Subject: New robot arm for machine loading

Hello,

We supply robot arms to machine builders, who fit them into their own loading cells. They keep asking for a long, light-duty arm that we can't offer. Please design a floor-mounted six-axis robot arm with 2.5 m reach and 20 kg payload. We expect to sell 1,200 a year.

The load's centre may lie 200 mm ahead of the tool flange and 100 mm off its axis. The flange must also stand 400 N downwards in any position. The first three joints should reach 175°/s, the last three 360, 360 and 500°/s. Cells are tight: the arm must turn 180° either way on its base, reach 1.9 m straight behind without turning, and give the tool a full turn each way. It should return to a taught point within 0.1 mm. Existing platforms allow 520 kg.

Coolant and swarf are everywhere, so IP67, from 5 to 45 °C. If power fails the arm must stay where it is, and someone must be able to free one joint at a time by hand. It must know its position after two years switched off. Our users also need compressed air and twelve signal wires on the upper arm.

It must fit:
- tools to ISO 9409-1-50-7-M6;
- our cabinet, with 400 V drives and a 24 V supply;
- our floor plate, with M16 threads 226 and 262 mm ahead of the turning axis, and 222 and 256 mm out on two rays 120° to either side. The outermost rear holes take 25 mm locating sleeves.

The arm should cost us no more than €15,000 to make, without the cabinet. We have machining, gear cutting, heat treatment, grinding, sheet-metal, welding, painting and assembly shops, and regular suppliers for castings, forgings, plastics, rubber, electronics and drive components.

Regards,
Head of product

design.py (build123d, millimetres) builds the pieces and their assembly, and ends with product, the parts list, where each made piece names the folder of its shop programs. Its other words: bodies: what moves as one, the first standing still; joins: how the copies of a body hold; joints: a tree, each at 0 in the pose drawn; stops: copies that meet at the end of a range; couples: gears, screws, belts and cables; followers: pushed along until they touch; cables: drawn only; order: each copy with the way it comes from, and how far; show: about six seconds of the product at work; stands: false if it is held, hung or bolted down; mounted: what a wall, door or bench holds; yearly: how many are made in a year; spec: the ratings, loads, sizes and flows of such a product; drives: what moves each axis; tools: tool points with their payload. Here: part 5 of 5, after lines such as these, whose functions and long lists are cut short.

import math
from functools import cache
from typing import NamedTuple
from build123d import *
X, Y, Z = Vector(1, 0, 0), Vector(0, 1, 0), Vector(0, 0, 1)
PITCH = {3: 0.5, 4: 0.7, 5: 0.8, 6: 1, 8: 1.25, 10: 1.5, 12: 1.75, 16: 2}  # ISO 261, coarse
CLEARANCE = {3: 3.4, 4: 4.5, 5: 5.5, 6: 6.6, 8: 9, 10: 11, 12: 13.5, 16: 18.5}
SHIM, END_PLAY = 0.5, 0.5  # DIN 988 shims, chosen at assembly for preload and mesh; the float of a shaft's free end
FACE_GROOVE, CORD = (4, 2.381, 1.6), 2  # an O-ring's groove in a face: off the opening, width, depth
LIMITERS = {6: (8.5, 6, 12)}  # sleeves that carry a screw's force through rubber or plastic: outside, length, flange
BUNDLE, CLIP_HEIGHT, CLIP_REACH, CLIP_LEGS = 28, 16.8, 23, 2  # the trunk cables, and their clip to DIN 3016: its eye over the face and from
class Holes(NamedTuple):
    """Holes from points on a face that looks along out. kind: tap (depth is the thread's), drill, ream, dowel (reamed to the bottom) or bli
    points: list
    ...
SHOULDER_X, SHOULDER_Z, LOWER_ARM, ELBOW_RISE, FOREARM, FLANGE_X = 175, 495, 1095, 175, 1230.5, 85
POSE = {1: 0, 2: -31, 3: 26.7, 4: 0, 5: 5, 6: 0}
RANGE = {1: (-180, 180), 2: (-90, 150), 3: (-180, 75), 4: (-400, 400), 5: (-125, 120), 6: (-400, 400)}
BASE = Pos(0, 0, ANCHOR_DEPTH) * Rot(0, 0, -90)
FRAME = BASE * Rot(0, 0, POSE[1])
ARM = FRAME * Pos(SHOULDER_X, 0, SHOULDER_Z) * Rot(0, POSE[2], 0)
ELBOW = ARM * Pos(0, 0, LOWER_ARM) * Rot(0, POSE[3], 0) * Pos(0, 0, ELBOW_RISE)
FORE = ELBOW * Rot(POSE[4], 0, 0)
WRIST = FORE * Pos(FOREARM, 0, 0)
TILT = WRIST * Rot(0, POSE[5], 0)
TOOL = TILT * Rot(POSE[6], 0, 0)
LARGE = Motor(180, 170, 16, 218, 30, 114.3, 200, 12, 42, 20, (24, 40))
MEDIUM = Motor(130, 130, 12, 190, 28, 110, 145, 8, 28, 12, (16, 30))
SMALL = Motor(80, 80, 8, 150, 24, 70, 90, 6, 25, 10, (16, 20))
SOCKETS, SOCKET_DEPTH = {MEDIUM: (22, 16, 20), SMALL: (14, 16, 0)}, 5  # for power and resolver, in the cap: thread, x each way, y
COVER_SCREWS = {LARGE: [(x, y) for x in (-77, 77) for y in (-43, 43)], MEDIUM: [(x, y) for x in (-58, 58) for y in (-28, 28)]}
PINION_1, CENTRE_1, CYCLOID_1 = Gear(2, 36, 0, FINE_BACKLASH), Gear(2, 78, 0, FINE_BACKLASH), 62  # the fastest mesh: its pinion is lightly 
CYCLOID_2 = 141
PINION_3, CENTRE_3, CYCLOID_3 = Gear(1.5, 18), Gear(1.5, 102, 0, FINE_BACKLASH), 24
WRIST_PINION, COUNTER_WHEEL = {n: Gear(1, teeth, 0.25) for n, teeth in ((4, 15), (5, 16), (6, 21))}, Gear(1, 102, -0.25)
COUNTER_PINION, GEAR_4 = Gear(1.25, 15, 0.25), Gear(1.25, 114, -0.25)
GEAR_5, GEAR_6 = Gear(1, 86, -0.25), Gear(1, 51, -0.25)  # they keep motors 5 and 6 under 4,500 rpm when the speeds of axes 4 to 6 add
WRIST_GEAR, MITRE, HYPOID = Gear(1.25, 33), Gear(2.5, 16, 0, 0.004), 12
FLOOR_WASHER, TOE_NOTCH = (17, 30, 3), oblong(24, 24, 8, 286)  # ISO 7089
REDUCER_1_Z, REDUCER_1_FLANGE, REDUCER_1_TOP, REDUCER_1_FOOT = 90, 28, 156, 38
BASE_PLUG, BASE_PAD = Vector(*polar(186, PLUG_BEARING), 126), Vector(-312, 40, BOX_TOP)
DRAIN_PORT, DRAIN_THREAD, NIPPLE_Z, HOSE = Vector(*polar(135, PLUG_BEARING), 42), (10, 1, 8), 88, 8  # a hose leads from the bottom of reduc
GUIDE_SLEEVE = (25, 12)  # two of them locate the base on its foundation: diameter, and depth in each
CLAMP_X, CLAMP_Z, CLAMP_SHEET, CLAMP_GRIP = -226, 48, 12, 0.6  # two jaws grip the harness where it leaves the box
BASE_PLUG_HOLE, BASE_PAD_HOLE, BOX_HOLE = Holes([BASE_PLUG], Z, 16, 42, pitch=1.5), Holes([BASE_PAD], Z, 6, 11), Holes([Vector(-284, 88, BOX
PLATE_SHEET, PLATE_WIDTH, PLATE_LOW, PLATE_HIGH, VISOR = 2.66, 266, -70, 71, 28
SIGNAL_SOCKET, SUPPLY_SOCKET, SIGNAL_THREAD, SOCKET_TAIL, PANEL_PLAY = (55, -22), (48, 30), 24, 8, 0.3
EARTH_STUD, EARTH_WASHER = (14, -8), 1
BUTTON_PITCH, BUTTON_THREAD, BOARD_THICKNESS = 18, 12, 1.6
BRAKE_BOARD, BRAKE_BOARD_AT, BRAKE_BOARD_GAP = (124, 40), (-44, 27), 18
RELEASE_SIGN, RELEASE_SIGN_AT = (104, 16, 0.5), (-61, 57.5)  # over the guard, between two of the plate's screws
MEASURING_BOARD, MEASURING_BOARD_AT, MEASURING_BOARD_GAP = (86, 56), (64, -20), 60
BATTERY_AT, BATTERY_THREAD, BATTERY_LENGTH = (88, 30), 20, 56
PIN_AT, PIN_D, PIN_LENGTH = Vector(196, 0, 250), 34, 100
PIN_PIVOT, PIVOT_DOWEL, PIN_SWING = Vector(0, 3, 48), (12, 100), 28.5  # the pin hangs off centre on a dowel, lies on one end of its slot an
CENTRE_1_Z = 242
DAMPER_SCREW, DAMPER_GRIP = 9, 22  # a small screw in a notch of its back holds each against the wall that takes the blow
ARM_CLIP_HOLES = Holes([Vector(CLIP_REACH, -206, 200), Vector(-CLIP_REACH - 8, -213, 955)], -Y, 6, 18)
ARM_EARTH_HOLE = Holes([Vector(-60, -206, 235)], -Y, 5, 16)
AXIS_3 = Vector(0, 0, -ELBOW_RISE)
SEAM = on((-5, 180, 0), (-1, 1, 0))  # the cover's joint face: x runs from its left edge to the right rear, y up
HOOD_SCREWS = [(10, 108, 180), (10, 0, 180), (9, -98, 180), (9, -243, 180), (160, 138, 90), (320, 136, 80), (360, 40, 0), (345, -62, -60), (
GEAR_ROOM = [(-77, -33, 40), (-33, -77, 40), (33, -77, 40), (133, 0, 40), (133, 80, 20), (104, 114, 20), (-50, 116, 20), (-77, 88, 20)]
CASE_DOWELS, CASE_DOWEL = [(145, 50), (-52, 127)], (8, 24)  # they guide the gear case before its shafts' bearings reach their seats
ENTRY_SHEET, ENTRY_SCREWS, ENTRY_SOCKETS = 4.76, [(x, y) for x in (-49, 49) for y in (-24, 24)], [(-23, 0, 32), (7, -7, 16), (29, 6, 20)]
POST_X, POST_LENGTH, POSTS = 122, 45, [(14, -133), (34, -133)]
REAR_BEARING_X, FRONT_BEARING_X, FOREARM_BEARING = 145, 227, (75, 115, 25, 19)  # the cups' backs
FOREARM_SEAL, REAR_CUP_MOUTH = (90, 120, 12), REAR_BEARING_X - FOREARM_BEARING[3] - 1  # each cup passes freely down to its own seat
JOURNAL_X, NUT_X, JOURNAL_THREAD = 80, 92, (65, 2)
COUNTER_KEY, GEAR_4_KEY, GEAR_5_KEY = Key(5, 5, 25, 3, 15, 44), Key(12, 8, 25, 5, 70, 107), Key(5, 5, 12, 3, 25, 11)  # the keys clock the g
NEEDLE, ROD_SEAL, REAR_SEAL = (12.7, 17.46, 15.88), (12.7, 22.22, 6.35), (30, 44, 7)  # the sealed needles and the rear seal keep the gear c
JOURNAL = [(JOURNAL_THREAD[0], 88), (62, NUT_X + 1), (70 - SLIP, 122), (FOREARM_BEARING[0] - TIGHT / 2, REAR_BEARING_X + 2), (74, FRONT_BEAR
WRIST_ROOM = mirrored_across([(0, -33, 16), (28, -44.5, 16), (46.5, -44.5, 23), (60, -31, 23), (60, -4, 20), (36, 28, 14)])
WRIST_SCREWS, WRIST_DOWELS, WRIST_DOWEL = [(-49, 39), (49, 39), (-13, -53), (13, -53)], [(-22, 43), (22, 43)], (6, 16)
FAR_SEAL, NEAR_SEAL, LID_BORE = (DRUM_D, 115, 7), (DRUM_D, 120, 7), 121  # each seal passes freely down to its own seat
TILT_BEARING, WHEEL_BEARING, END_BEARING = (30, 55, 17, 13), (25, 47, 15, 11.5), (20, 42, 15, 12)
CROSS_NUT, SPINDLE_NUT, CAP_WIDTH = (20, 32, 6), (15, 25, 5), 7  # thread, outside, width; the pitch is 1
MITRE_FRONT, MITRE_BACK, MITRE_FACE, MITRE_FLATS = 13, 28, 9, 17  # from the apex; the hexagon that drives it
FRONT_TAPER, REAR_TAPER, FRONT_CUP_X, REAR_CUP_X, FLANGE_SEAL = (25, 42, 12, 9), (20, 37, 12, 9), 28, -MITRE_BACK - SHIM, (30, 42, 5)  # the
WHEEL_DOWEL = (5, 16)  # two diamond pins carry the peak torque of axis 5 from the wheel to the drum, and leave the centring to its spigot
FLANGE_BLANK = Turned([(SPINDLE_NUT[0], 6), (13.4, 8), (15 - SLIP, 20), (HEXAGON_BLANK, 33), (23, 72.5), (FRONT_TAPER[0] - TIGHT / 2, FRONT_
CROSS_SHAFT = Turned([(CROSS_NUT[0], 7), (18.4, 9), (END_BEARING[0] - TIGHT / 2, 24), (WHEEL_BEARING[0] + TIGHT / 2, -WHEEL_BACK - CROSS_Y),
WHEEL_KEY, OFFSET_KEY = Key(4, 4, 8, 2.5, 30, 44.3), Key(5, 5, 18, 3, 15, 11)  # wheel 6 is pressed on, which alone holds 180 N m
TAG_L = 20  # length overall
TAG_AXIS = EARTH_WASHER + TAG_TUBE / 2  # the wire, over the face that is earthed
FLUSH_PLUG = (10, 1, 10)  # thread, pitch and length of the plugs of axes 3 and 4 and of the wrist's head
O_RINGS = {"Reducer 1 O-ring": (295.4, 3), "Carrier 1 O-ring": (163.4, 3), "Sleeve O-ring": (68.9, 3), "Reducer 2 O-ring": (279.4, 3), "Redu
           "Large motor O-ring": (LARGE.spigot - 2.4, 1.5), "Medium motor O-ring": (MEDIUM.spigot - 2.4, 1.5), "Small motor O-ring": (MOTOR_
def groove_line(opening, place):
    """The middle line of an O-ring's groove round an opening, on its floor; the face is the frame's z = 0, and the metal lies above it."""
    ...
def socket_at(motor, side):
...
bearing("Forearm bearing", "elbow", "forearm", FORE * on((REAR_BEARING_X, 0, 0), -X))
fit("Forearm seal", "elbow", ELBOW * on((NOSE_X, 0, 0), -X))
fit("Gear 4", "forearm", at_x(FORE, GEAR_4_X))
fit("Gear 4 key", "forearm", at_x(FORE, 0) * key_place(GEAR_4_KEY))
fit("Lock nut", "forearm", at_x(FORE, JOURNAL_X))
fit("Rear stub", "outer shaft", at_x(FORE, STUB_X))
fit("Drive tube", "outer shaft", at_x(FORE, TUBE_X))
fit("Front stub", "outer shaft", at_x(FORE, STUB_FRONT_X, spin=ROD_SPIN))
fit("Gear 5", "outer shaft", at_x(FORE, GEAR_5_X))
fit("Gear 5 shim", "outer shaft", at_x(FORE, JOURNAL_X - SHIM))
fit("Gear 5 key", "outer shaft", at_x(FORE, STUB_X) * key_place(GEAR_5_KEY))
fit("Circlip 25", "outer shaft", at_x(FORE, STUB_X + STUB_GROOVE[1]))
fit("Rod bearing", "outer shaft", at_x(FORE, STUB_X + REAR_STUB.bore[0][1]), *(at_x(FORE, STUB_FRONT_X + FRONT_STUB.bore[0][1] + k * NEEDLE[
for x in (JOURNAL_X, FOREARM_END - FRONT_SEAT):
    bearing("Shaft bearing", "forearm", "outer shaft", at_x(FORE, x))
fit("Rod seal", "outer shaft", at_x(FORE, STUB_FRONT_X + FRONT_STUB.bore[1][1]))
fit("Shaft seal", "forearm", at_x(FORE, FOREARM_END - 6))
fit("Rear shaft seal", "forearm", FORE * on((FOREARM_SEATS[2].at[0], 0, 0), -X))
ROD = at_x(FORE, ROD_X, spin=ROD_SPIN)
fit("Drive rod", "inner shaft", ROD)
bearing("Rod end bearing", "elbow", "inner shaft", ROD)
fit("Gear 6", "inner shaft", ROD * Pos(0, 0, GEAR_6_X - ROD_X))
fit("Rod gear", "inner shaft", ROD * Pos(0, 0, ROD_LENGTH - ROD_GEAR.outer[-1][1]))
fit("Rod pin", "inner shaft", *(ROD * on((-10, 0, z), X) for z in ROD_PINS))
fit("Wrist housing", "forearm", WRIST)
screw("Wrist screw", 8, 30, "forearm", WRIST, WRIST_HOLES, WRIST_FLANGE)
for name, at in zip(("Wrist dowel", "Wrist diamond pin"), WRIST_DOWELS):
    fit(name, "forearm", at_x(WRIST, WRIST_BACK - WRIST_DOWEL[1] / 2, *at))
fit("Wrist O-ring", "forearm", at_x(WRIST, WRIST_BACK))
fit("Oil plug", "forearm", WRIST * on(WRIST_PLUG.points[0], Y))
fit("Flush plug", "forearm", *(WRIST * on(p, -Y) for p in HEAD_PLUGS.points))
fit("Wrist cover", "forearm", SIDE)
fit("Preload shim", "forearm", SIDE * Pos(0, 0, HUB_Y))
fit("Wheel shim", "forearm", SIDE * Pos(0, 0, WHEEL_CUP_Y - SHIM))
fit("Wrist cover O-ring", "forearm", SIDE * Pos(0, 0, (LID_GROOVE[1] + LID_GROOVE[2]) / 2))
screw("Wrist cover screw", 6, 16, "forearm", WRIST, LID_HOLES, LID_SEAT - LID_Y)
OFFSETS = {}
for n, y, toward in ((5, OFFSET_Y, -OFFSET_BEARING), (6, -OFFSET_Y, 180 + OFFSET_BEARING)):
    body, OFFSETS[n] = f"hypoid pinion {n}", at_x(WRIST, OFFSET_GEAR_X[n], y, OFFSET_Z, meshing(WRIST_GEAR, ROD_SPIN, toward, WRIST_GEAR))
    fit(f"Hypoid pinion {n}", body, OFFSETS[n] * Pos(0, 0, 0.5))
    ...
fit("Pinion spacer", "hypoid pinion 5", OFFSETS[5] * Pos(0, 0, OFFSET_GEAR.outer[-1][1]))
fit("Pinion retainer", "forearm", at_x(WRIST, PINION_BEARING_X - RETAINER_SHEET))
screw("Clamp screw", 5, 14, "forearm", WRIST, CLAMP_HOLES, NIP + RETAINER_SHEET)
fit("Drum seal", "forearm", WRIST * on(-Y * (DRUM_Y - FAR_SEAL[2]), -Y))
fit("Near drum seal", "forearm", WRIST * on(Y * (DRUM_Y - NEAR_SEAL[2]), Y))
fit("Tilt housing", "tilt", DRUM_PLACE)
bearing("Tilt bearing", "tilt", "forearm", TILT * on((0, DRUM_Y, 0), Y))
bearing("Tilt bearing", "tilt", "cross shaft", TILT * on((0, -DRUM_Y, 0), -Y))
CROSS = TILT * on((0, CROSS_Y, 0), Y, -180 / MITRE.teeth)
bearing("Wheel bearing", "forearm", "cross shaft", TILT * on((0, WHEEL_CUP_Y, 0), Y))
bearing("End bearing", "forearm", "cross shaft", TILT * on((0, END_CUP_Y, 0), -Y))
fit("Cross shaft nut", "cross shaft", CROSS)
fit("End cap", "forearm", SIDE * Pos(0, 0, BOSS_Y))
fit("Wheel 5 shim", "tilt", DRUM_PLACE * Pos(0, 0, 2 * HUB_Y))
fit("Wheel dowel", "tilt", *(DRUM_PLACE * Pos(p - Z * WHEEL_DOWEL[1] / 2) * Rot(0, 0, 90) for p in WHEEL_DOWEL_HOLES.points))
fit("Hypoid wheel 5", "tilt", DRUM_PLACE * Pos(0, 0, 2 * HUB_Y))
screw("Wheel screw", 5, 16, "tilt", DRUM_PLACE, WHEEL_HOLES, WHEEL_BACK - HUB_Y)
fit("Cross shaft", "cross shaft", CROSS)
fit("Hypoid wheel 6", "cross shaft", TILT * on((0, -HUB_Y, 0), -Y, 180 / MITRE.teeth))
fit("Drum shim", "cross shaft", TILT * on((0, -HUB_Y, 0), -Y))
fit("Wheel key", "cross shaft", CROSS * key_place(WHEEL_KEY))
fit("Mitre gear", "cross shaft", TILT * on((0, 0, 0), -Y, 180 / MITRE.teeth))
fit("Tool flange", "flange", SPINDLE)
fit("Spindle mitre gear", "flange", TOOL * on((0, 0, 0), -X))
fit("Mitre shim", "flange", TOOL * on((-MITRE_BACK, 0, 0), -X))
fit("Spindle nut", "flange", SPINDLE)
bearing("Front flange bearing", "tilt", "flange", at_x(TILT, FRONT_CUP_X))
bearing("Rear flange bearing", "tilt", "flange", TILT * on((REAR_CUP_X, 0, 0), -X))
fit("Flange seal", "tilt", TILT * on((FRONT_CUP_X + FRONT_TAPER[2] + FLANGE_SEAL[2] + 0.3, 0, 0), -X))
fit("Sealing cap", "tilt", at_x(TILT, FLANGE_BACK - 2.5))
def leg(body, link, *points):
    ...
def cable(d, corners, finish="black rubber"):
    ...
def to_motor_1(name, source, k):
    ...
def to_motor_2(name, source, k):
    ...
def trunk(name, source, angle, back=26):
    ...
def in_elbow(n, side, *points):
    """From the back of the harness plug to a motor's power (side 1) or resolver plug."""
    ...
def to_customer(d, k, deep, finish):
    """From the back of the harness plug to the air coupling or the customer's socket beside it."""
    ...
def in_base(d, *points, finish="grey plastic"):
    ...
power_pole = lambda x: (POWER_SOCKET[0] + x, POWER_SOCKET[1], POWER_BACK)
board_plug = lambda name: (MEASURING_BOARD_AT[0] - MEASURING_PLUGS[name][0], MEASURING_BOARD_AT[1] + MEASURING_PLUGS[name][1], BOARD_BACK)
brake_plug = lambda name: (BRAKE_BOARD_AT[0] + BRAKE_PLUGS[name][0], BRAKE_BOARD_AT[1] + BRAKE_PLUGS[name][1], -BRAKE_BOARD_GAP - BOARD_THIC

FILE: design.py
cables = [
    to_motor_1("motor 1", power_pole(-8), 0), to_motor_1("resolver 1", board_plug("resolver 1"), 1), to_motor_2("motor 2", power_pole(-24), 0), to_motor_2("resolver 2", board_plug("resolver 2"), 1),
    trunk("power trunk", power_pole(10), 120), trunk("signal trunk", board_plug("resolvers 3 to 6"), 240), trunk("supply trunk", (*SUPPLY_SOCKET, -SOCKET_TAIL), 0, 85),
    to_customer(6, 1, 30, "blue plastic"), to_customer(5, 2, 24, "grey plastic"),
    *(in_elbow(3, side, (0, 60 + 5 * side, -150), (-8, 70 + 5 * side, -98), (-180, 90, -98 + 4 * side), (-186, 160, -175 - 16 * side)) for side in (1, -1)),
    *(in_elbow(n, side, (-2, 36 + 12 * (6 - n) + 3 * side, -160), (-10, 70 + 8 * (6 - n) + 3 * side, -80), (-60, 76 + 8 * (6 - n) + 3 * side, -20), *way_round(side)) for side in (1, -1)
      for n, way_round in ((4, lambda s: [(-218, 84 + 10 * s, 10)]), (5, lambda s: [(-218, 62, 20 + 4 * s)]), (6, lambda s: [(-218, 76, -42 + 14 * s)]))),
    *(in_base(5, brake_plug(name), (*brake_plug(name)[:2], -62), (*power_pole(x)[:2], -62), power_pole(x)) for name, x in (("supply", 28), ("brakes", -36))),
    in_base(4, *((EARTH_STUD[0], EARTH_STUD[1] - y, z) for y, z in ((TAG_L - 5, -TAG_AXIS), (TAG_L + 9, -TAG_AXIS), (TAG_L + 9, -46))), (*power_pole(37)[:2], -46), power_pole(37), finish="yellow plastic"),
    cable(4, leg("base", PANEL, power_pole(-40), Vector(power_pole(-40)) - Z * 40) + leg("base", BASE_EARTH, (TAG_L + 18, 0, 50), (TAG_L + 18, 0, TAG_AXIS), (TAG_L - 5, 0, TAG_AXIS)), "yellow plastic"),
    cable(4, leg("lower arm", ARM, *((-8, -206 - CLIP_HEIGHT, z) for z in (ARM_CLIP_HOLES.points[0].Z, ARM_EARTH_HOLE.points[0].Z))) + leg("lower arm", ARM_EARTH, (TAG_L + 8, 0, TAG_AXIS), (TAG_L - 5, 0, TAG_AXIS)), "yellow plastic"),
    cable(HOSE, leg("base", DRAIN, (14, 0, 8), ((BASE_PLUG - DRAIN_PORT).dot(Vector(DRAIN_PORT.X, DRAIN_PORT.Y).normalized()), 0, 8)) + leg("base", NIPPLE, (0, 0, 10)), "clear"),  # the drain hose of axis 1
    in_base(5, (*SIGNAL_SOCKET, -SOCKET_TAIL), (*SIGNAL_SOCKET, -36), (8, SIGNAL_SOCKET[1], -36), (8, board_plug("link")[1], -98), (*board_plug("link")[:2], -98), board_plug("link")),
    *(in_base(2, *(Vector(p) + X * pole for p in ((*BATTERY_AT, -BATTERY_LENGTH), (*BATTERY_AT, -92), (*board_plug("battery")[:2], -92), board_plug("battery")))) for pole in (-1.25, 1.25))]


# The product

WHITE, GEAR_STEEL, BEARING_STEEL = "#e9e9e6 paint", "case-hardening steel 16MnCr5", "bearing steel 100Cr6"
MADE = {"ductile iron": {WHITE: ["Base", "Frame", "Lower arm", "Forearm"]},
        "aluminium A356": {WHITE: ["Elbow housing", "Gear case", "Wrist housing", "Wrist cover", "Motor 1 cover", "Motor 2 cover"]},
        "aluminium 5052-H32": {WHITE: ["Entry plate"]},
        "aluminium 6061-T6": {"aluminium": ["Button guard"]},
        "PC-ABS V0": {"#e9e9e6 plastic": ["Elbow cover"]},
        "steel DC01": {WHITE: ["Belly plate", "Connector plate", "Motor 1 plate", "Motor 2 plate"], "zinc steel": ["Cable guide"]},
        "acetal (POM)": {"black plastic": ["Cable clamp"]},
        "rubber NBR": {"black rubber": ["Pad", "Frame buffer", "Cable bush", "Motor 1 gasket", "Motor 2 gasket"], "#cfcfcc plastic": ["Damper", "Elbow damper"]},
        "foam": {"#cfcfcc plastic": ["Belly gasket", "Connector gasket", "Entry gasket", "Elbow gasket"]},  # closed-cell
        "FR4": {"green": ["Brake board", "Measuring board"]},
        "structural steel S355": {"steel": ["Cable sleeve", "Drive tube", "Pinion retainer"], "zinc steel": ["Cable bracket"]},
        "stainless steel 304": {"steel": ["Wheel 5 shim"]},
        "hardened shaft steel": {"ground steel": ["Drive rod"]},
        "alloy steel 42CrMo4": {"steel": ["Pinion 1", "Rear stub", "Cross shaft", "Tool flange", "End washer"], "blackened steel": ["Tilt housing"], "zinc steel": ["Stop pin"]},
        GEAR_STEEL: {"steel": ["Pinion 3", "Pinion 4", "Pinion 5", "Pinion 6", "Countershaft", "Counter wheel", "Gear 4", "Gear 5", "Gear 6", "Front stub", "Rod gear", "Offset gear"]}}
pieces = {name: {"folder": name.lower().replace(" ", "_"), "material": material, "finish": finish} for material, finishes in MADE.items() for finish, names in finishes.items() for name in names}


def buy(name, what, material="steel C45", finish="steel", **more):
    pieces[name] = {"bought": what, "material": material, "finish": finish, **more}


def thread(d, start, end, male=False, pitch=0):
    return {"male": male, "d": d, "pitch": pitch or PITCH[d], "from": list(start), "to": list(end)}


def tapped(holes):
    return [thread(holes.d, p, p - holes.out * holes.depth) for p in holes.points]


def buy_o_ring(name, groove_d, cord):
    """The next even bore under its groove's, so that it sits slightly stretched."""
    buy(name, f"O-ring {2 * int(groove_d / 2)} x {cord}, NBR", "rubber NBR", "black rubber")


pieces["Forearm"]["threads"] = [thread(JOURNAL_THREAD[0], (JOURNAL_X, 0, 0), (JOURNAL[0][1], 0, 0), True, JOURNAL_THREAD[1])]
for name, blank in (("Cross shaft", CROSS_SHAFT), ("Tool flange", FLANGE_BLANK)):
    pieces[name]["threads"] = [thread(blank.outer[0][0], (0, 0, 0), (0, 0, blank.outer[0][1]), True, 1)]
# Screws of the reducers and gears are class 12.9. Every screw but those of the earth tags is set in thread locker, which also seals those that pass through a plate
for name, (d, length) in SCREWS.items():
    pieces[name] = {"bought": f"ISO4762 M{d}x{length}", "finish": "blackened steel" if name in FLOOR_SCREWS else "zinc steel"}
for name in FLOOR_SCREWS:
    pieces[name]["hosted"] = True
for size, motor, what, grams in (("Large", LARGE, "AC servo motor 180 mm, 6 kW, 26 N m, 21 A, wound for up to 4,500 rpm on 400 V, with shaft seal, 24 V brake and resolver", (7000, 9500, 5300, 2300, 300, 140)),
                                 ("Medium", MEDIUM, "AC servo motor 130 mm, 3 kW, 10.5 N m, 8.4 A, wound for up to 4,500 rpm on 400 V, with shaft seal, 24 V brake and resolver", (3500, 4700, 2500, 1200, 200, 100)),
                                 ("Small", SMALL, "AC servo motor 80 mm, 1 kW, 3.2 N m, 2.4 A, wound for up to 4,500 rpm on 400 V, with shaft seal, 24 V brake and resolver", (1100, 1400, 750, 400, 100, 70))):
    looks = (("aluminium 6063-T6", "black paint" if motor is SMALL else WHITE), ("electrical steel M270-35A", "copper"), ("steel C45", "steel"), ("steel C45", "blackened steel"), ("electrical steel M270-35A", "brass"), (BEARING_STEEL, "ground steel"))
    for part, (material, finish), weight in zip(MOTOR_PARTS, looks, grams):
        buy(f"{size} motor {part}", what, material, finish, grams=weight)
    sockets = [thread(SOCKETS[motor][0], p, p - Z * (SOCKET_DEPTH + 1), False, 1) for p in (socket_at(motor, side) for side in (1, -1))] if motor in SOCKETS else []
    pieces[f"{size} motor case"]["threads"] = tapped(Holes([Vector(*p, motor.length) for p in COVER_SCREWS.get(motor, [])], Z, 5, 12)) + sockets
for name, motor, what, grams in (("Angled plug", MEDIUM, "angled motor connector, 630 V 30 A", 70), ("Straight plug", SMALL, "straight motor connector, 630 V 10 A", 20)):
    buy(name, f"{what}, keyed for power or resolver, with its coupling ring", "zinc", "nickel", grams=grams, threads=[thread(SOCKETS[motor][0], (0, 0, 0), (0, 0, -SOCKET_DEPTH), True, 1)])
for n, what, drive, grams in ((1, f"hollow cycloidal reducer, 1,960 N m, {CYCLOID_1}:1 from its centre gear, with its oil seal", "centre gear", (20000, 27000, 4000, 900)),
                              (2, f"cycloidal reducer, 3,136 N m, {CYCLOID_2}:1, with its oil seal", "input gear", (14000, 27000, 900, 1100)),
                              (3, f"cycloidal reducer, 1,225 N m, {CYCLOID_3}:1 from its centre gear, with its oil seal", "centre gear", (5500, 8500, 2000, 450))):
    for part, weight in zip(("case", "carrier", drive, "bearing"), grams):
        buy(f"Reducer {n} {part}", what, BEARING_STEEL if part == "bearing" else "alloy steel 42CrMo4", WHITE if (n, part) == (3, "case") else "steel", grams=weight)
pieces["Reducer 1 case"]["threads"] = [thread(DRAIN_THREAD[0], DRAIN_PORT, DRAIN_PORT + Z * (DRAIN_THREAD[2] + 2), False, DRAIN_THREAD[1])]
pieces["Reducer 2 carrier"]["threads"], pieces["Reducer 3 carrier"]["threads"] = tapped(carrier_2_threads()), tapped(carrier_3_threads())
for n, hand in ((5, "left"), (6, "right")):
    what = f"hypoid reducer gear set {HYPOID}:1, {hand} hand, lapped as a pair"
    buy(f"Hypoid wheel {n}", what, GEAR_STEEL)
    buy(f"Hypoid pinion {n}", what, GEAR_STEEL, threads=[thread(5, (0, 0, 0), (0, 0, 13))])
for name in ("Mitre gear", "Spindle mitre gear"):
    buy(name, f"mitre gear set module {MITRE.module}, {MITRE.teeth} teeth, hexagon bores {MITRE_FLATS}, case hardened and lapped as a pair to 0.02 of backlash", GEAR_STEEL)
for name, what in (("Counter bearing", "BEARING 6001"), ("Counter roller bearing", "cylindrical roller bearing NJ202, 15 x 35 x 11"), ("Rod end bearing", "ball bearing R8, 12.7 x 28.575 x 6.35"),
                   ("Shaft bearing", "sealed ball bearing 6005-2RS C3, 25 x 47 x 12"), ("Pinion bearing", "double-row angular contact ball bearing 3202 C3, 15 x 35 x 15.9"),
                   ("Forearm bearing", "taper roller bearing 32015, 75 x 115 x 25"), ("Tilt bearing", "taper roller bearing 32006, 30 x 55 x 17"), ("Wheel bearing", "taper roller bearing 32005, 25 x 47 x 15"),
                   ("End bearing", "taper roller bearing 32004, 20 x 42 x 15"), ("Front flange bearing", "taper roller bearing 32905, 25 x 42 x 12"), ("Rear flange bearing", "taper roller bearing 32904, 20 x 37 x 12")):
    for side in ("outer", "inner"):  # the rolling elements are part of the rings
        buy(f"{name} {side} ring", what, BEARING_STEEL, "ground steel")
buy("Rod bearing", "sealed drawn cup needle bearing SCE810-PP, 12.7 x 17.46 x 15.88", BEARING_STEEL)
buy("Pinion needle bearing", "drawn cup needle bearing HK2020, 20 x 26 x 20", BEARING_STEEL)
for name, size in (("Forearm seal", FOREARM_SEAL), ("Shaft seal", (30, 47, 6)), ("Rear shaft seal", REAR_SEAL), ("Drum seal", FAR_SEAL), ("Near drum seal", NEAR_SEAL), ("Flange seal", FLANGE_SEAL), ("Rod seal", ROD_SEAL)):
    buy(name, "rotary shaft seal {} x {} x {}, type A, nbr".format(*size), "rubber NBR", "black rubber")
for name, seat in (("Sealing cap", REAR_TAPER), ("End cap", END_BEARING)):
    buy(name, f"sealing cap {seat[1]} x {CAP_WIDTH}, nbr", "rubber NBR", "black rubber")
for name, (groove_d, cord) in O_RINGS.items():
    buy_o_ring(name, groove_d, cord)
for name, opening in (("Wrist O-ring", WRIST_ROOM), ("Case O-ring", GEAR_ROOM)):
    buy_o_ring(name, groove_line(opening, Location()).length / math.pi - CORD, CORD)

for name, key in (("Counter key", COUNTER_KEY), ("Gear 4 key", GEAR_4_KEY), ("Gear 5 key", GEAR_5_KEY), ("Offset key", OFFSET_KEY), ("Wheel key", WHEEL_KEY)):
    buy(name, f"parallel key DIN6885 A {key.width} x {key.height} x {key.length}, steel C45")
buy("Circlip 15", "shaft circlip DIN 471 15 x 1, groove 14.3 x 1.1", "spring steel", "blackened steel", flexible=True)
buy("Circlip 25", "shaft circlip DIN 471 25 x 1.2, groove 23.9 x 1.3", "spring steel", "blackened steel", flexible=True)
buy("Rod pin", "spring pin ISO 8752 4 x 20", "spring steel", "blackened steel")
buy("Case dowel", "ISO2338 {}x{}".format(*CASE_DOWEL))
buy("Wrist dowel", "ISO2338 {}x{}".format(*WRIST_DOWEL))
for name, size in (("Case diamond pin", CASE_DOWEL), ("Wrist diamond pin", WRIST_DOWEL), ("Wheel dowel", WHEEL_DOWEL)):
    buy(name, "hardened and ground diamond dowel pin {} x {}, shank p6, head g6".format(*size), BEARING_STEEL, "ground steel")
buy("Pivot dowel", "hardened dowel pin with extraction thread ISO 8735 {} x {}".format(*PIVOT_DOWEL), BEARING_STEEL, "ground steel")
buy("Guide sleeve", f"guide sleeve for M16, {GUIDE_SLEEVE[0]} x {CLEARANCE[16]} x {2 * GUIDE_SLEEVE[1]}", finish="ground steel")
buy("Drain elbow", f"swivel push-in elbow M10 x 1 for {HOSE} mm hose, with its sealing ring", "brass C360", "nickel", threads=[thread(DRAIN_THREAD[0], (0, 0, 0), (0, 0, -DRAIN_THREAD[2]), True, DRAIN_THREAD[1])])
buy("Drain nipple", f"push-in fitting M16 x 1.5 for {HOSE} mm hose, its thread coated with locking sealant", "brass C360", "nickel", threads=[thread(BASE_PLUG_HOLE.d, (0, 0, 0), (0, 0, -12), True, BASE_PLUG_HOLE.pitch)])
buy("Pinion spacer", "spacer sleeve 15 x 20 x 16")
buy("Gear 5 shim", f"shim ring 25 x 31 x {SHIM}, steel")
for d, (outside, length, _) in LIMITERS.items():
    buy(f"Limiter M{d}", f"flanged compression limiter for M{d}, {outside} x {length}, knurled", "brass C360", "nickel")
for name, length in (("Jaw limiter", CLAMP_SHEET), ("Damper limiter", DAMPER_GRIP)):
    buy(name, f"flanged compression limiter for M6, {LIMITERS[6][0]} x {length}, knurled", "brass C360", "nickel")
for name, size in (("Preload shim", "30 x 42"), ("Wheel shim", "37 x 47"), ("Pinion shim", "15 x 21"), ("Counter shim", "15 x 21"), ("Drum shim", "30 x 42"), ("Mitre shim", "20 x 28")):
    buy(name, f"shim ring {size} x {SHIM}, steel, DIN 988")
buy("Stop washer", "small washer ISO 7092 M5", finish="zinc steel")
buy("Floor washer", "hardened washer ISO 7089 M16, {} x {} x {}".format(*FLOOR_WASHER), finish="blackened steel")
buy("Earth washer", "serrated contact washer M5, 5.3 x 10 x 1", "spring steel", "zinc steel")
buy("Earth tag", "bare ring terminal 4 mm2, M5", "copper, tinned", "tin")
buy("Cable clip", f"rubber-lined cable clip DIN 3016, {BUNDLE} x 15, M6", "steel DC01", "black rubber", grams=20)
for name, (d, outside, width), pitch in (("Lock nut", (JOURNAL_THREAD[0], 85, NUT_X - JOURNAL_X), JOURNAL_THREAD[1]), ("Cross shaft nut", CROSS_NUT, 1), ("Spindle nut", SPINDLE_NUT, 1)):
    buy(name, f"self-locking bearing nut M{d} x {pitch}, {outside} x {width}", threads=[thread(d, (0, 0, 0), (0, 0, width), False, pitch)])
buy("Flush plug", "headless socket screw M10 x 1, 10 long, its thread coated with locking sealant", finish="zinc steel", threads=[thread(FLUSH_PLUG[0], (0, 0, 0), (0, 0, -FLUSH_PLUG[2]), True, FLUSH_PLUG[1])])
for name, d, length, pitch, finish in (("Base plug", 16, 8, 1.5, "blackened steel"), ("Shoulder plug", 20, 12, 1.5, "zinc steel"), ("Fill plug", 20, 12, 1.5, "blackened steel"), ("Drain plug", 12, 10, 1.5, "blackened steel"),
                                       ("Blanking plug", 12, 10, 1.5, "blackened steel"), ("Oil plug", 12, 9, 1.5, "zinc steel")):
    buy(name, f"screw plug DIN908 M{d}x{pitch} with its sealing ring", finish=finish, threads=[thread(d, (0, 0, 0), (0, 0, -length), True, pitch)])
for d in (16, 20):
    buy(f"Gland M{d}", f"brass cable gland M{d} x 1.5, IP68", "brass C360", "nickel", threads=[thread(d, (0, 0, 0), (0, 0, -8), True, 1.5)])
buy("Power socket", "heavy-duty panel connector size 16B, high housing, with its gasket, 3 poles 70 A and 15 poles 25 A, 690 V, earth and control poles, keyed, IP67", "aluminium A380", "black paint", grams=320)
buy("Signal socket", "round panel connector M23, 12 poles, keyed, IP67", "brass C360", "nickel", grams=70)
buy("Supply socket", "round hybrid panel connector, 12 poles 50 V and one air way, keyed, IP67", "brass C360", "nickel", grams=80)
buy("Customer socket", "round panel connector, 12 poles, keyed, with its cap, IP67", "brass C360", "nickel", grams=55)
buy("Air coupling", "bulkhead air coupling for 6 mm hose, self-closing, with its cap", "brass C360", "nickel", grams=45)
buy("Harness plug", "angled cable entry M32, potted on the harness, IP67", "aluminium A380", "nickel", grams=160)
buy("Brake button", "sealed push button 12 mm, 24 V 5 A, with board pins", "PA6-GF30 V0", "black plastic", grams=6)
buy("Battery", "sealed panel battery holder with two lithium cells 1/2 AA, 7.2 V 1.2 Ah, not rechargeable, and their fuse", "PA6-GF30 V0", "black plastic", grams=45)
buy("Release sign", "etched sign {} x {} x {}, self-adhesive, coolant-proof: Sling the arm before freeing axis 2 or 3".format(*RELEASE_SIGN), "stainless steel 304", "#f2c400 paint")
for name, d, sheet in (("Signal socket", SIGNAL_THREAD, PLATE_SHEET), ("Supply socket", SIGNAL_THREAD, PLATE_SHEET), ("Battery", BATTERY_THREAD, PLATE_SHEET), ("Brake button", BUTTON_THREAD, PLATE_SHEET),
                       *((name, d, ENTRY_SHEET) for name, (_, _, d) in zip(ENTRY_PARTS, ENTRY_SOCKETS))):
    pieces[name]["threads"] = [thread(d, (0, 0, 0), (0, 0, -sheet - SOCKET_TAIL), True, 1)]
    buy(f"Panel nut M{d}", f"slotted ring nut M{d} x 1", "brass C360", "nickel", threads=[thread(d, (0, 0, 0), (0, 0, 3), False, 1)])
buy("Bracket post", f"hexagon standoff M6 x {POST_LENGTH}, male and female", finish="zinc steel", threads=[thread(6, (0, 0, 0), (0, 0, -10), True), thread(6, (0, 0, POST_LENGTH), (0, 0, POST_LENGTH - 14))])
for name, length in (("Short standoff", BRAKE_BOARD_GAP), ("Long standoff", MEASURING_BOARD_GAP)):
    buy(name, f"hexagon standoff M3 x {length}", "brass C360", "nickel", threads=[thread(3, (0, 0, 0), (0, 0, length))])
for name, d in (("Socket nut", 4), ("Earth nut", 5), ("Jaw nut", 5), ("Blade nut", 6)):
    pieces[name] = {"bought": f"ISO4032 M{d}"}

bodies = {"base": []}
for name, copies in PLACES.items():
    for copy, (body, _) in zip(each(name), copies):
        bodies.setdefault(body, []).append(copy)

# The motors' gears are pressed in with the rotor's far end on an anvil, which reaches it through the port in the cap, so that the motor's bearings take no force.
joins = [[a, b, "press"] for a, b in [
    ("Cable bush-1", "Cable sleeve-1"), *zip(each("Limiter M6"), each("Pad-1", "Frame buffer", "Pad-2") + len(HOOD_SCREWS) * ["Elbow cover-1"]), *zip(each("Damper limiter"), each("Damper", "Elbow damper")), ("Rod seal-1", "Front stub-1"),
    ("Reducer 2 input gear-1", MOTOR_COPIES[2]["rotor"][0]), *((f"Pinion {n}-1", MOTOR_COPIES[n]["rotor"][0]) for n in (1, 3, 4, 5, 6)),
    ("Pivot dowel-1", "Frame-1"), *((c, "Cable clamp-1") for c in each("Jaw limiter")), *((c, "Base-1") for c in each("Guide sleeve")), *((c, "Elbow housing-1") for c in each("Case dowel", "Case diamond pin")), *((c, "Forearm-1") for c in each("Wrist dowel", "Wrist diamond pin", "Shaft bearing outer ring-1", "Shaft seal", "Rear shaft seal", "Forearm bearing inner ring-1")),
    *((c, "Gear case-1") for c in each("Forearm bearing outer ring", "Forearm seal", "Counter roller bearing outer ring")), *((c, "Countershaft-1") for c in each("Counter bearing inner ring", "Counter roller bearing inner ring")),
    *((c, f"{end} stub-1") for k, end in ((1, "Rear"), (2, "Front")) for c in ("Drive tube-1", f"Rod bearing-{k}", f"Shaft bearing inner ring-{k}")), ("Rod bearing-3", "Front stub-1"),
    *((c, "Drive rod-1") for c in each("Rod pin", "Rod end bearing inner ring")), *zip(each("Rod pin"), each("Gear 6", "Rod gear")),
    *((c, "Wrist housing-1") for c in each("Pinion bearing outer ring", "Pinion needle bearing", "Drum seal", "Near drum seal", "Wheel bearing outer ring", "End bearing outer ring", "End cap")), ("Tilt bearing inner ring-1", "Wrist cover-1"),
    *((f"Pinion bearing inner ring-{n - 4}", f"Hypoid pinion {n}-1") for n in (5, 6)),
    *((c, "Tilt housing-1") for c in each("Tilt bearing outer ring", "Front flange bearing outer ring", "Rear flange bearing outer ring", "Flange seal", "Sealing cap", "Wheel dowel")),
    *((c, "Cross shaft-1") for c in ("Tilt bearing inner ring-2", "Wheel bearing inner ring-1", "Hypoid wheel 6-1")), ("Rear flange bearing inner ring-1", "Spindle mitre gear-1")]]
joins += [["Cable sleeve-1", "Frame-1", "glue"], ["Drain nipple-1", "Base-1", "glue"], ["Release sign-1", "Connector plate-1", "glue"], *([a, b, "glue"] for a, b in zip(each("Flush plug"), 2 * ["Gear case-1"] + 2 * ["Elbow housing-1"] + 2 * ["Wrist housing-1"])), *([c, "Brake board-1", "solder"] for c in each("Brake button"))]
joins += [[f"{gear}-1", f"{shaft}-1", "glue"] for gear, shaft in (("Gear 4", "Forearm"), ("Gear 5", "Rear stub"), ("Counter wheel", "Countershaft"), ("Mitre gear", "Cross shaft"), ("Spindle mitre gear", "Tool flange"))]  # retaining compound


def way(link, direction):
    return list((link * Pos(direction)).position - link.position)


def hinge(name, fixed, moves, place, direction, n=0):
    return {"name": name, "type": "hinge", "on": fixed, "moves": moves, "at": list(place.position), "axis": way(place, direction), **({"range": [end - POSE[n] for end in RANGE[n]]} if n else {})}


joints = [hinge("axis 1", "base", "frame", FRAME * Pos(0, 0, REDUCER_1_Z), Z, 1), hinge("axis 2", "frame", "lower arm", ARM, Y, 2), hinge("axis 3", "lower arm", "elbow", ELBOW * Pos(AXIS_3), Y, 3),
          hinge("axis 4", "elbow", "forearm", FORE * Pos(FRONT_BEARING_X, 0, 0), X, 4), hinge("axis 5", "forearm", "tilt", TILT, Y, 5), hinge("axis 6", "tilt", "flange", TOOL * Pos(FLANGE_X, 0, 0), X, 6),
          *(hinge(f"rotor {n}", body, f"rotor {n}", place, Z if n < 4 else -Z) for n, (_, _, body, place) in MOTORS.items()),
          hinge("centre gear 1", "frame", "centre gear 1", FRAME * Pos(0, 0, CENTRE_1_Z), Z), hinge("centre gear 3", "elbow", "centre gear 3", AXIS_3_PLACE, Z), hinge("countershaft", "elbow", "countershaft", COUNTER, Z),
          hinge("outer shaft", "forearm", "outer shaft", at_x(FORE, JOURNAL_X), Z), hinge("inner shaft", "forearm", "inner shaft", ROD, Z),  # the rod's bearings are in the outer shaft
          *(hinge(f"hypoid pinion {n}", "forearm", f"hypoid pinion {n}", place, Z) for n, place in OFFSETS.items()), hinge("cross shaft", "tilt", "cross shaft", CROSS, Z),
          {**hinge("stop pin", "frame", "stop pin", FRAME * Pos(PIN_AT + PIN_PIVOT), X), "range": [-PIN_SWING, 0]}]


def spur(follows, drive, follower, driver, small, large):
    return {"follows": follows, "drive": drive, "ratio": -large.teeth / small.teeth, "between": [follower, driver]}


def unit(follows, drive, ratio, follower, driver):
    return {"follows": follows, "drive": drive, "ratio": ratio, "between": [follower, driver], "unit": True}


# Rotors 5 and 6 also turn with axis 4, and hypoid pinion 6 with axis 5; the controller adds these shares. A couple follows one joint only
couples = [unit("centre gear 1", "axis 1", -CYCLOID_1, "Reducer 1 centre gear-1", "Reducer 1 carrier-1"), spur("rotor 1", "centre gear 1", "Pinion 1-1", "Reducer 1 centre gear-1", PINION_1, CENTRE_1),
           unit("rotor 2", "axis 2", CYCLOID_2, "Reducer 2 input gear-1", "Reducer 2 carrier-1"),
           unit("centre gear 3", "axis 3", -CYCLOID_3, "Reducer 3 centre gear-1", "Reducer 3 carrier-1"), spur("rotor 3", "centre gear 3", "Pinion 3-1", "Reducer 3 centre gear-1", PINION_3, CENTRE_3),
           spur("countershaft", "axis 4", "Countershaft-1", "Gear 4-1", COUNTER_PINION, GEAR_4), spur("rotor 4", "countershaft", "Pinion 4-1", "Counter wheel-1", WRIST_PINION[4], COUNTER_WHEEL),
           unit("hypoid pinion 5", "axis 5", HYPOID, "Hypoid pinion 5-1", "Hypoid wheel 5-1"), spur("outer shaft", "hypoid pinion 5", "Front stub-1", "Offset gear-1", WRIST_GEAR, WRIST_GEAR),
           spur("rotor 5", "outer shaft", "Pinion 5-1", "Gear 5-1", WRIST_PINION[5], GEAR_5),
           spur("cross shaft", "axis 6", "Mitre gear-1", "Spindle mitre gear-1", MITRE, MITRE), unit("hypoid pinion 6", "cross shaft", -HYPOID, "Hypoid pinion 6-1", "Hypoid wheel 6-1"),
           spur("inner shaft", "hypoid pinion 6", "Rod gear-1", "Offset gear-2", WRIST_GEAR, WRIST_GEAR), spur("rotor 6", "inner shaft", "Pinion 6-1", "Gear 6-1", WRIST_PINION[6], GEAR_6)]

# Ratios: 134, 141, 136, 52, 65 and 29. The driver of axis 6 limits its current for the life of the mitre gears, which bear the brake's 61 N m as a single load.
# Motor 6 turns with axis 4 as well as with axis 5
drives = [{"joint": f"axis {n}", "by": MOTOR_COPIES[n]["case"] + MOTOR_COPIES[n]["rotor"], "rated": rated, "peak": peak, "speed": speed, "brake": True, **({"with": f"axis {n - 1}"} if n > 4 else {})}
          for n, rated, peak, speed in ((1, 1200, 3000, 175), (2, 3100, 7800, 175), (3, 1200, 3000, 175), (4, 140, 330, 360), (5, 150, 300, 360), (6, 25, 50, 500))]

def put(names, link=None, direction=None, travel=0):
    names = [names] if isinstance(names, str) else names
    return {"put": each(*names), **({"from": way(link, direction), "travel": travel} if link else {})}


def along_own(names, travel, sign=1):
    """One step for each set of copies that come in along their own z."""
    ways = {}
    for copy in each(*([names] if isinstance(names, str) else names)):
        name, _, k = copy.rpartition("-")
        ways.setdefault(tuple(round(v, 6) for v in way(PLACES[name][int(k) - 1][1], Z * sign)), []).append(copy)
    return [{"put": copies, "from": list(direction), "travel": travel} for direction, copies in ways.items()]


def screwed(*names, beyond=3):
    return [step for name in names for step in along_own(name, SCREWS[name if name in SCREWS else name.rpartition("-")[0]][1] + beyond)]


def screwed_from_aside(name, centre, back):
    """Screws that are brought in from the side, toward the line through centre, and then driven along it."""
    steps = []
    for copy, (_, place) in zip(each(name), PLACES[name]):
        axis, out = Plane(place).z_dir, place.position - centre.position
        steps.append({"put": [copy], "path": [list(axis * back), list((out - axis * out.dot(axis)).normalized() * 600)]})
    return steps


def rings(name, k=1):
    return [f"{name} outer ring-{k}", f"{name} inner ring-{k}"]


def group(name, *steps):
    return {"group": name, "steps": list(steps)}


def motor_steps(n, gear):
    """The motor takes its pinion on the bench, and is then turned into mesh and screwed down.

    A wrist motor's O-ring is laid in the housing, and the motor is slid until its mesh just runs free at the wheel's tightest place."""
    copies, (motor, _, _, place) = MOTOR_COPIES[n], MOTORS[n]
    in_housing, on_spigot = ([put(copies["O-ring"], place, Z, 20)], []) if motor is SMALL else ([], [put(copies["O-ring"], place, -Z, 20)])
    return [*in_housing, group(f"motor {n}", put([c for part in MOTOR_PARTS for c in copies[part]]), *on_spigot, put(gear, place, -Z, 45)), put(f"@motor {n}", place, Z, 130)]


def reducer(n, drive):
    return [f"Reducer {n} {part}" for part in ("case", "carrier", "bearing", *drive)]


def gasket_steps(name, screws, link, direction):
    """The gasket, and the washers that lie in its holes."""
    washers = [copy for copy, (_, place) in zip(each("Stop washer"), PLACES["Stop washer"]) if any((place.position - head.position).length < 8 for _, head in PLACES[screws])]
    return [put(name, link, direction, 12), put(washers, link, direction, 12)]


def earthed(k, *path):
    return [{"put": [f"Earth {name}-{k}"], "path": list(path)} for name in ("washer", "tag", "screw")]


def through_slot(name, back):
    """From the top of the fork, then forward into the drum."""
    return {"put": [name], "path": [way(TILT, -X * back), way(WRIST, Z * 110)]}


# Cups and cones are each pressed home on their own, so that no force passes through the rollers; seals are driven by a mandrel whose collar stops on the face round the bore.
wrist_steps = [
    put("Wrist housing"), put("Wheel shim", WRIST, Y, 140), put("Wheel bearing outer ring", WRIST, Y, 140), put("End bearing outer ring", WRIST, -Y, 30), put("Pinion needle bearing", WRIST, -X, 140),
    group("cross shaft", put("Cross shaft"), *along_own("Wheel key", 10), put("Hypoid wheel 6", TILT, -Y, 55), put("Wheel bearing inner ring", TILT, -Y, 45), put("Drum shim", TILT, Y, 35), put("Tilt bearing inner ring-2", TILT, Y, 35),
          put("Mitre gear", TILT, Y, 20)),
    put("@cross shaft", WRIST, Y, 160), *(put(name, WRIST, -Y, 30) for name in ("End bearing inner ring", "Cross shaft nut", "End cap")), put("Drum seal", WRIST, Y, 100),
    group("tilt housing", put("Tilt housing"), put("Wheel dowel", TILT, Y, 12), *along_own(["Tilt bearing outer ring-2", "Front flange bearing outer ring", "Rear flange bearing outer ring", "Front flange bearing inner ring"], 25), put("Flange seal", TILT, X, 12),
          {"put": ["Spindle mitre gear-1"], "path": [way(TILT, X * 18.5), way(TILT, Y * 80)]}, put("Mitre shim", TILT, -X, 25), put("Rear flange bearing inner ring", TILT, -X, 25), put("Tilt bearing outer ring-1", TILT, Y, 25)),  # the gear's hub stands in the rear cone
    put("@tilt housing", WRIST, Y, 115), put("Tool flange", TILT, X, 125), through_slot("Spindle nut-1", 12), through_slot("Sealing cap-1", 11),  # the spindle is seen into the gear through the drum's open end
    put("Near drum seal", WRIST, Y, 50), put("Wheel 5 shim", WRIST, Y, 25), put("Hypoid wheel 5", WRIST, Y, 25), *screwed("Wheel screw"),
    group("wrist cover", put("Wrist cover"), put("Wrist cover O-ring", WRIST, -Y, 35), put("Preload shim", WRIST, -Y, 20), put("Tilt bearing inner ring-1", WRIST, -Y, 20)), put("@wrist cover", WRIST, Y, 40), *screwed("Wrist cover screw"),
    *(step for n in (6, 5) for step in (group(f"hypoid pinion {n}", put(f"Hypoid pinion {n}"), put(f"Pinion shim-{2 * n - 9}", WRIST, -X, 60), put(rings("Pinion bearing", n - 4), WRIST, -X, 60), put(f"Pinion shim-{2 * n - 8}", WRIST, -X, 45),
                                              *[put("Pinion spacer", WRIST, -X, 55)][: 6 - n], *along_own(f"Offset key-{n - 4}", 8)), put(f"@hypoid pinion {n}", WRIST, -X, 165))),
    put("Pinion retainer", WRIST, -X, 55), *screwed("Clamp screw"), put("Offset gear", WRIST, -X, 55), put("End washer", WRIST, -X, 35), *screwed("End screw"),
    put("Wrist O-ring", WRIST, -X, 10), *along_own(["Oil plug", *each("Flush plug")[4:]], 15)]
forearm_steps = [
    put("Gear case"), *along_own("Forearm bearing outer ring", 72), put("Counter roller bearing outer ring", ELBOW, -X, 40), put("Forearm bearing inner ring-1", FORE, X, 45), put("Forearm seal", FORE, X, 15),
    put("Forearm", FORE, X, 195), put("Forearm bearing inner ring-2", FORE, -X, 75),  # a sleeve from behind backs the front cone while the journal is pressed through it
    group("countershaft", put("Countershaft"), put("Counter shim", ELBOW, X, 15), put("Counter roller bearing inner ring", ELBOW, X, 15)), put("@countershaft", ELBOW, -X, 45),
    *along_own("Gear 4 key", 8), put("Gear 4", FORE, -X, 105), put("Lock nut", FORE, -X, 80),
    group("outer shaft", put("Front stub"), put("Rod bearing-2", FORE, X, 45), put("Rod bearing-3", FORE, X, 30), put("Rod seal", FORE, X, 10), put("Shaft seal", FORE, -X, 50), put(rings("Shaft bearing", 2), FORE, -X, 45),
          put("Drive tube", FORE, -X, 30), group("inner shaft", put("Drive rod"), put("Rod gear", FORE, X, 30), *along_own("Rod pin-2", 25)), put("@inner shaft", FORE, X, 1040),
          group("rear stub", put("Rear stub"), put("Rod bearing-1", FORE, X, 45)), put("@rear stub", FORE, -X, 115)),  # the rear stub goes over the rod's end in plain view
    put("@outer shaft", FORE, X, 1015), put("Rear shaft seal", FORE, -X, 80), put(rings("Shaft bearing"), FORE, -X, 72), put("Gear 5 shim", FORE, -X, 60), *along_own("Gear 5 key", 6), put("Gear 5", FORE, -X, 60), put("Circlip 25", FORE, -X, 46),
    *along_own("Counter key", 8), put("Counter wheel", ELBOW, -X, 70), put("Circlip 15", ELBOW, -X, 35), put(rings("Counter bearing"), ELBOW, -X, 12),  # a fork under the wheel takes the press's force
    put("Gear 6", FORE, -X, 42), *along_own("Rod pin-1", 25), put(rings("Rod end bearing"), FORE, -X, 12),
    put("Wrist dowel", FORE, X, 12), put("Wrist diamond pin", FORE, X, 12), group("wrist", *wrist_steps), put("@wrist", FORE, X, 60), *screwed_from_aside("Wrist screw", FORE, 35), put("Case O-ring", ELBOW, -X, 70)]
upper_arm_steps = [
    put("Elbow housing"), put("Case dowel", ELBOW, X, 15), put("Case diamond pin", ELBOW, X, 15), group("reducer 3", put(reducer(3, ["centre gear"])), put("Reducer 3 O-ring", ELBOW, Y, 25)), put("@reducer 3", ELBOW, -Y, 60), *screwed("Reducer 3 screw"),
    group("forearm", *forearm_steps), put("@forearm", ELBOW, X, 70), *screwed_from_aside("Case screw", FORE, 95), *screwed_from_aside("Long case screw", FORE, 95), *along_own(each("Flush plug")[:4], 14),
    *(step for n in (6, 5, 4) for step in motor_steps(n, f"Pinion {n}")), *screwed("Wrist motor screw"), *motor_steps(3, "Pinion 3"), *screwed("Motor 3 screw"), *along_own(["Angled plug", "Straight plug"], 8),
    group("entry plate", put("Entry plate"), *along_own(ENTRY_PARTS, 20), *along_own(["Panel nut M32", "Panel nut M16", "Panel nut M20-2"], 12)),
    *gasket_steps("Entry gasket", "Entry screw", ENTRY_FACE, Z), put("@entry plate", ENTRY_FACE, Z, 20), *screwed("Entry screw"), *along_own("Bracket post", 15),
    group("cable bracket", put("Cable bracket"), *along_own("Cable clip-4", 10), *screwed("Blade screw"), *along_own("Blade nut", 12)), put("@cable bracket", ELBOW, X, 10), *screwed("Bracket screw")]
panel_steps = [
    put("Connector plate"), *along_own(["Power socket", "Signal socket", "Supply socket", "Brake button", "Battery"], 62), *screwed("Socket screw", "Earth screw-1"),
    *along_own(["Panel nut M24", "Panel nut M20-1", "Panel nut M12"], 60), *(put(name, PANEL, -Z, 12) for name in ("Earth washer-1", "Earth tag-1", "Earth nut")),
    *along_own(["Socket nut", "Short standoff", "Long standoff"], 15), *along_own(["Button guard", "Release sign"], 12), *screwed("Standoff screw", "Guard screw"), put(["Brake board", "Measuring board"], PANEL, -Z, 15), *screwed("Board screw")]
order = [
    put("Base"), put("Guide sleeve", BASE, -Z, 15), {"put": ["Drain nipple-1"], "path": [way(BASE, -Z * 30), way(DRAIN, -X * 60), way(BASE, -Z * 90)]},
    group("reducer 1", put(reducer(1, ["centre gear"])), put(["Reducer 1 O-ring", "Carrier 1 O-ring"], BASE, Z, 180), put("Sleeve O-ring", BASE, -Z, 18)), put("@reducer 1", BASE, -Z, 270), *screwed("Reducer 1 screw"), *along_own("Drain elbow", 12),
    group("frame", put("Frame"), put("Cable sleeve", BASE, -Z, 150), put("Stop pin", BASE, -Z, 70), *along_own("Pivot dowel", 125), *along_own("Cable guide", 10), *screwed("Guide screw"), *along_own("Frame buffer", 10), *along_own("Limiter M6-2", 14), *screwed("Pad screw-2"),
          *along_own(["Shoulder plug", "Fill plug", "Drain plug", "Cable clip-1"], 15), *screwed("Clip screw-1")),
    put("@frame", BASE, Z, 230), *screwed("Carrier 1 screw"), put("Cable bush", BASE, Z, 20),
    *motor_steps(1, "Pinion 1"), *screwed("Motor 1 screw"),
    group("reducer 2", put(reducer(2, [])), put("Reducer 2 O-ring", FRAME, Y, 25)), put("@reducer 2", FRAME, -Y, 115), *screwed("Reducer 2 screw"), *motor_steps(2, "Reducer 2 input gear"), *screwed("Motor 2 screw"),
    group("lower arm", put("Lower arm"), *along_own(["Damper", "Elbow damper", "Pad-2", "Blanking plug", "Cable clip-2", "Cable clip-3"], 40), *along_own(["Damper limiter", "Limiter M6-3"], 36),
          *screwed("Damper screw", "Pad screw-3", "Clip screw-2", "Clip screw-3"), *earthed(3, way(ARM, -Y * 15))),
    put("@lower arm", FRAME, -Y, 60), *screwed("Carrier 2 screw"),
    group("upper arm", *upper_arm_steps), put("@upper arm", FRAME, Y, 60), *screwed("Carrier 3 screw"),
    *(step for layer in ("gasket-1", "plate", "gasket-2", "cover") for step in along_own([f"Motor {n} {layer}" for n in COVERS], 40)), *screwed("Cover 1 screw", "Cover 2 screw", beyond=95), *along_own(["Gland M16", "Gland M20"], 12),
    group("elbow cover", put("Elbow cover"), *along_own(each("Limiter M6")[3:], 19), put("Elbow gasket", ELBOW * SEAM, -Z, 10)), put("@elbow cover", ELBOW * SEAM, Z, 160), *screwed("Elbow cover screw"),
    group("cable clamp", put("Cable clamp-1"), *along_own("Jaw limiter", 15), put("Cable clamp-2", BASE, -Z, 10), *screwed("Jaw bolt"), *along_own("Jaw nut", 10)),
    {"put": ["@cable clamp"], "path": [way(BASE, -X * 40), way(BASE, Z * 60), way(BASE, -X * 150)]}, *screwed("Jaw screw"), *earthed(2, way(BASE, -X * 40), way(BASE, Z * 30), way(BASE, -X * 150)),
    group("connector plate", *panel_steps), *gasket_steps("Connector gasket", "Plate screw", PANEL, Z), put("@connector plate", PANEL, Z, 90), *screwed("Plate screw"),
    *gasket_steps("Belly gasket", "Belly screw", BASE, -Z), put("Belly plate", BASE, -Z, 15), *screwed("Belly screw"),
    *along_own(["Pad-1", "Base plug"], 15), *along_own("Limiter M6-1", 14), *screwed("Pad screw-1"),
    *screwed_from_aside("Floor washer", BASE, 5), *(step for name in FLOOR_SCREWS for step in screwed_from_aside(name, BASE, SCREWS[name][1] + 5))]

product = {
    "name": "Six-axis industrial robot arm, 2.5 m reach",
    "yearly": 1200,
    "pieces": pieces,
    "bodies": bodies,
    "joins": joins,
    "joints": joints,
    "couples": couples,
    "stops": [{"joint": "stop pin", "at": at, "between": ["Stop pin-1", "Frame-1"]} for at in (-PIN_SWING, 0)],
    "followers": [{"joint": "stop pin", "between": ["Stop pin-1", "Base-1"], "toward": 1}],
    "drives": drives,
    "tools": [{"on": "Tool flange-1", "at": list((TOOL * Pos(FLANGE_X, 0, 0)).position), "payload_kg": 20}],
    "cables": cables,
    "order": order,
    "show": [{"move": {"axis 1": -45, "axis 2": 70, "axis 3": -10, "axis 5": 28}, "seconds": 1.6},
             {"move": {"axis 6": 90}, "seconds": 0.5},
             {"move": {"axis 1": 10, "axis 2": 25, "axis 3": -30, "axis 5": 60}, "seconds": 1.1},
             {"move": {"axis 1": 60, "axis 2": 55, "axis 3": -25, "axis 4": 90, "axis 5": -70, "axis 6": -120}, "seconds": 1.4},
             {"move": {f"axis {n}": 0 for n in POSE}, "seconds": 1.6}],
    "stands": False,
    "mounted": each("Base", *FLOOR_SCREWS),
    "spec": {"grams": 435000, "volts": 400, "watts": 3000, "ip": 67, "mates": [["Tool flange-1", "PCD 50"]], "loads": [{"on": "Tool flange-1", "newtons": 400, "way": [0, 0, -1]}]},
}
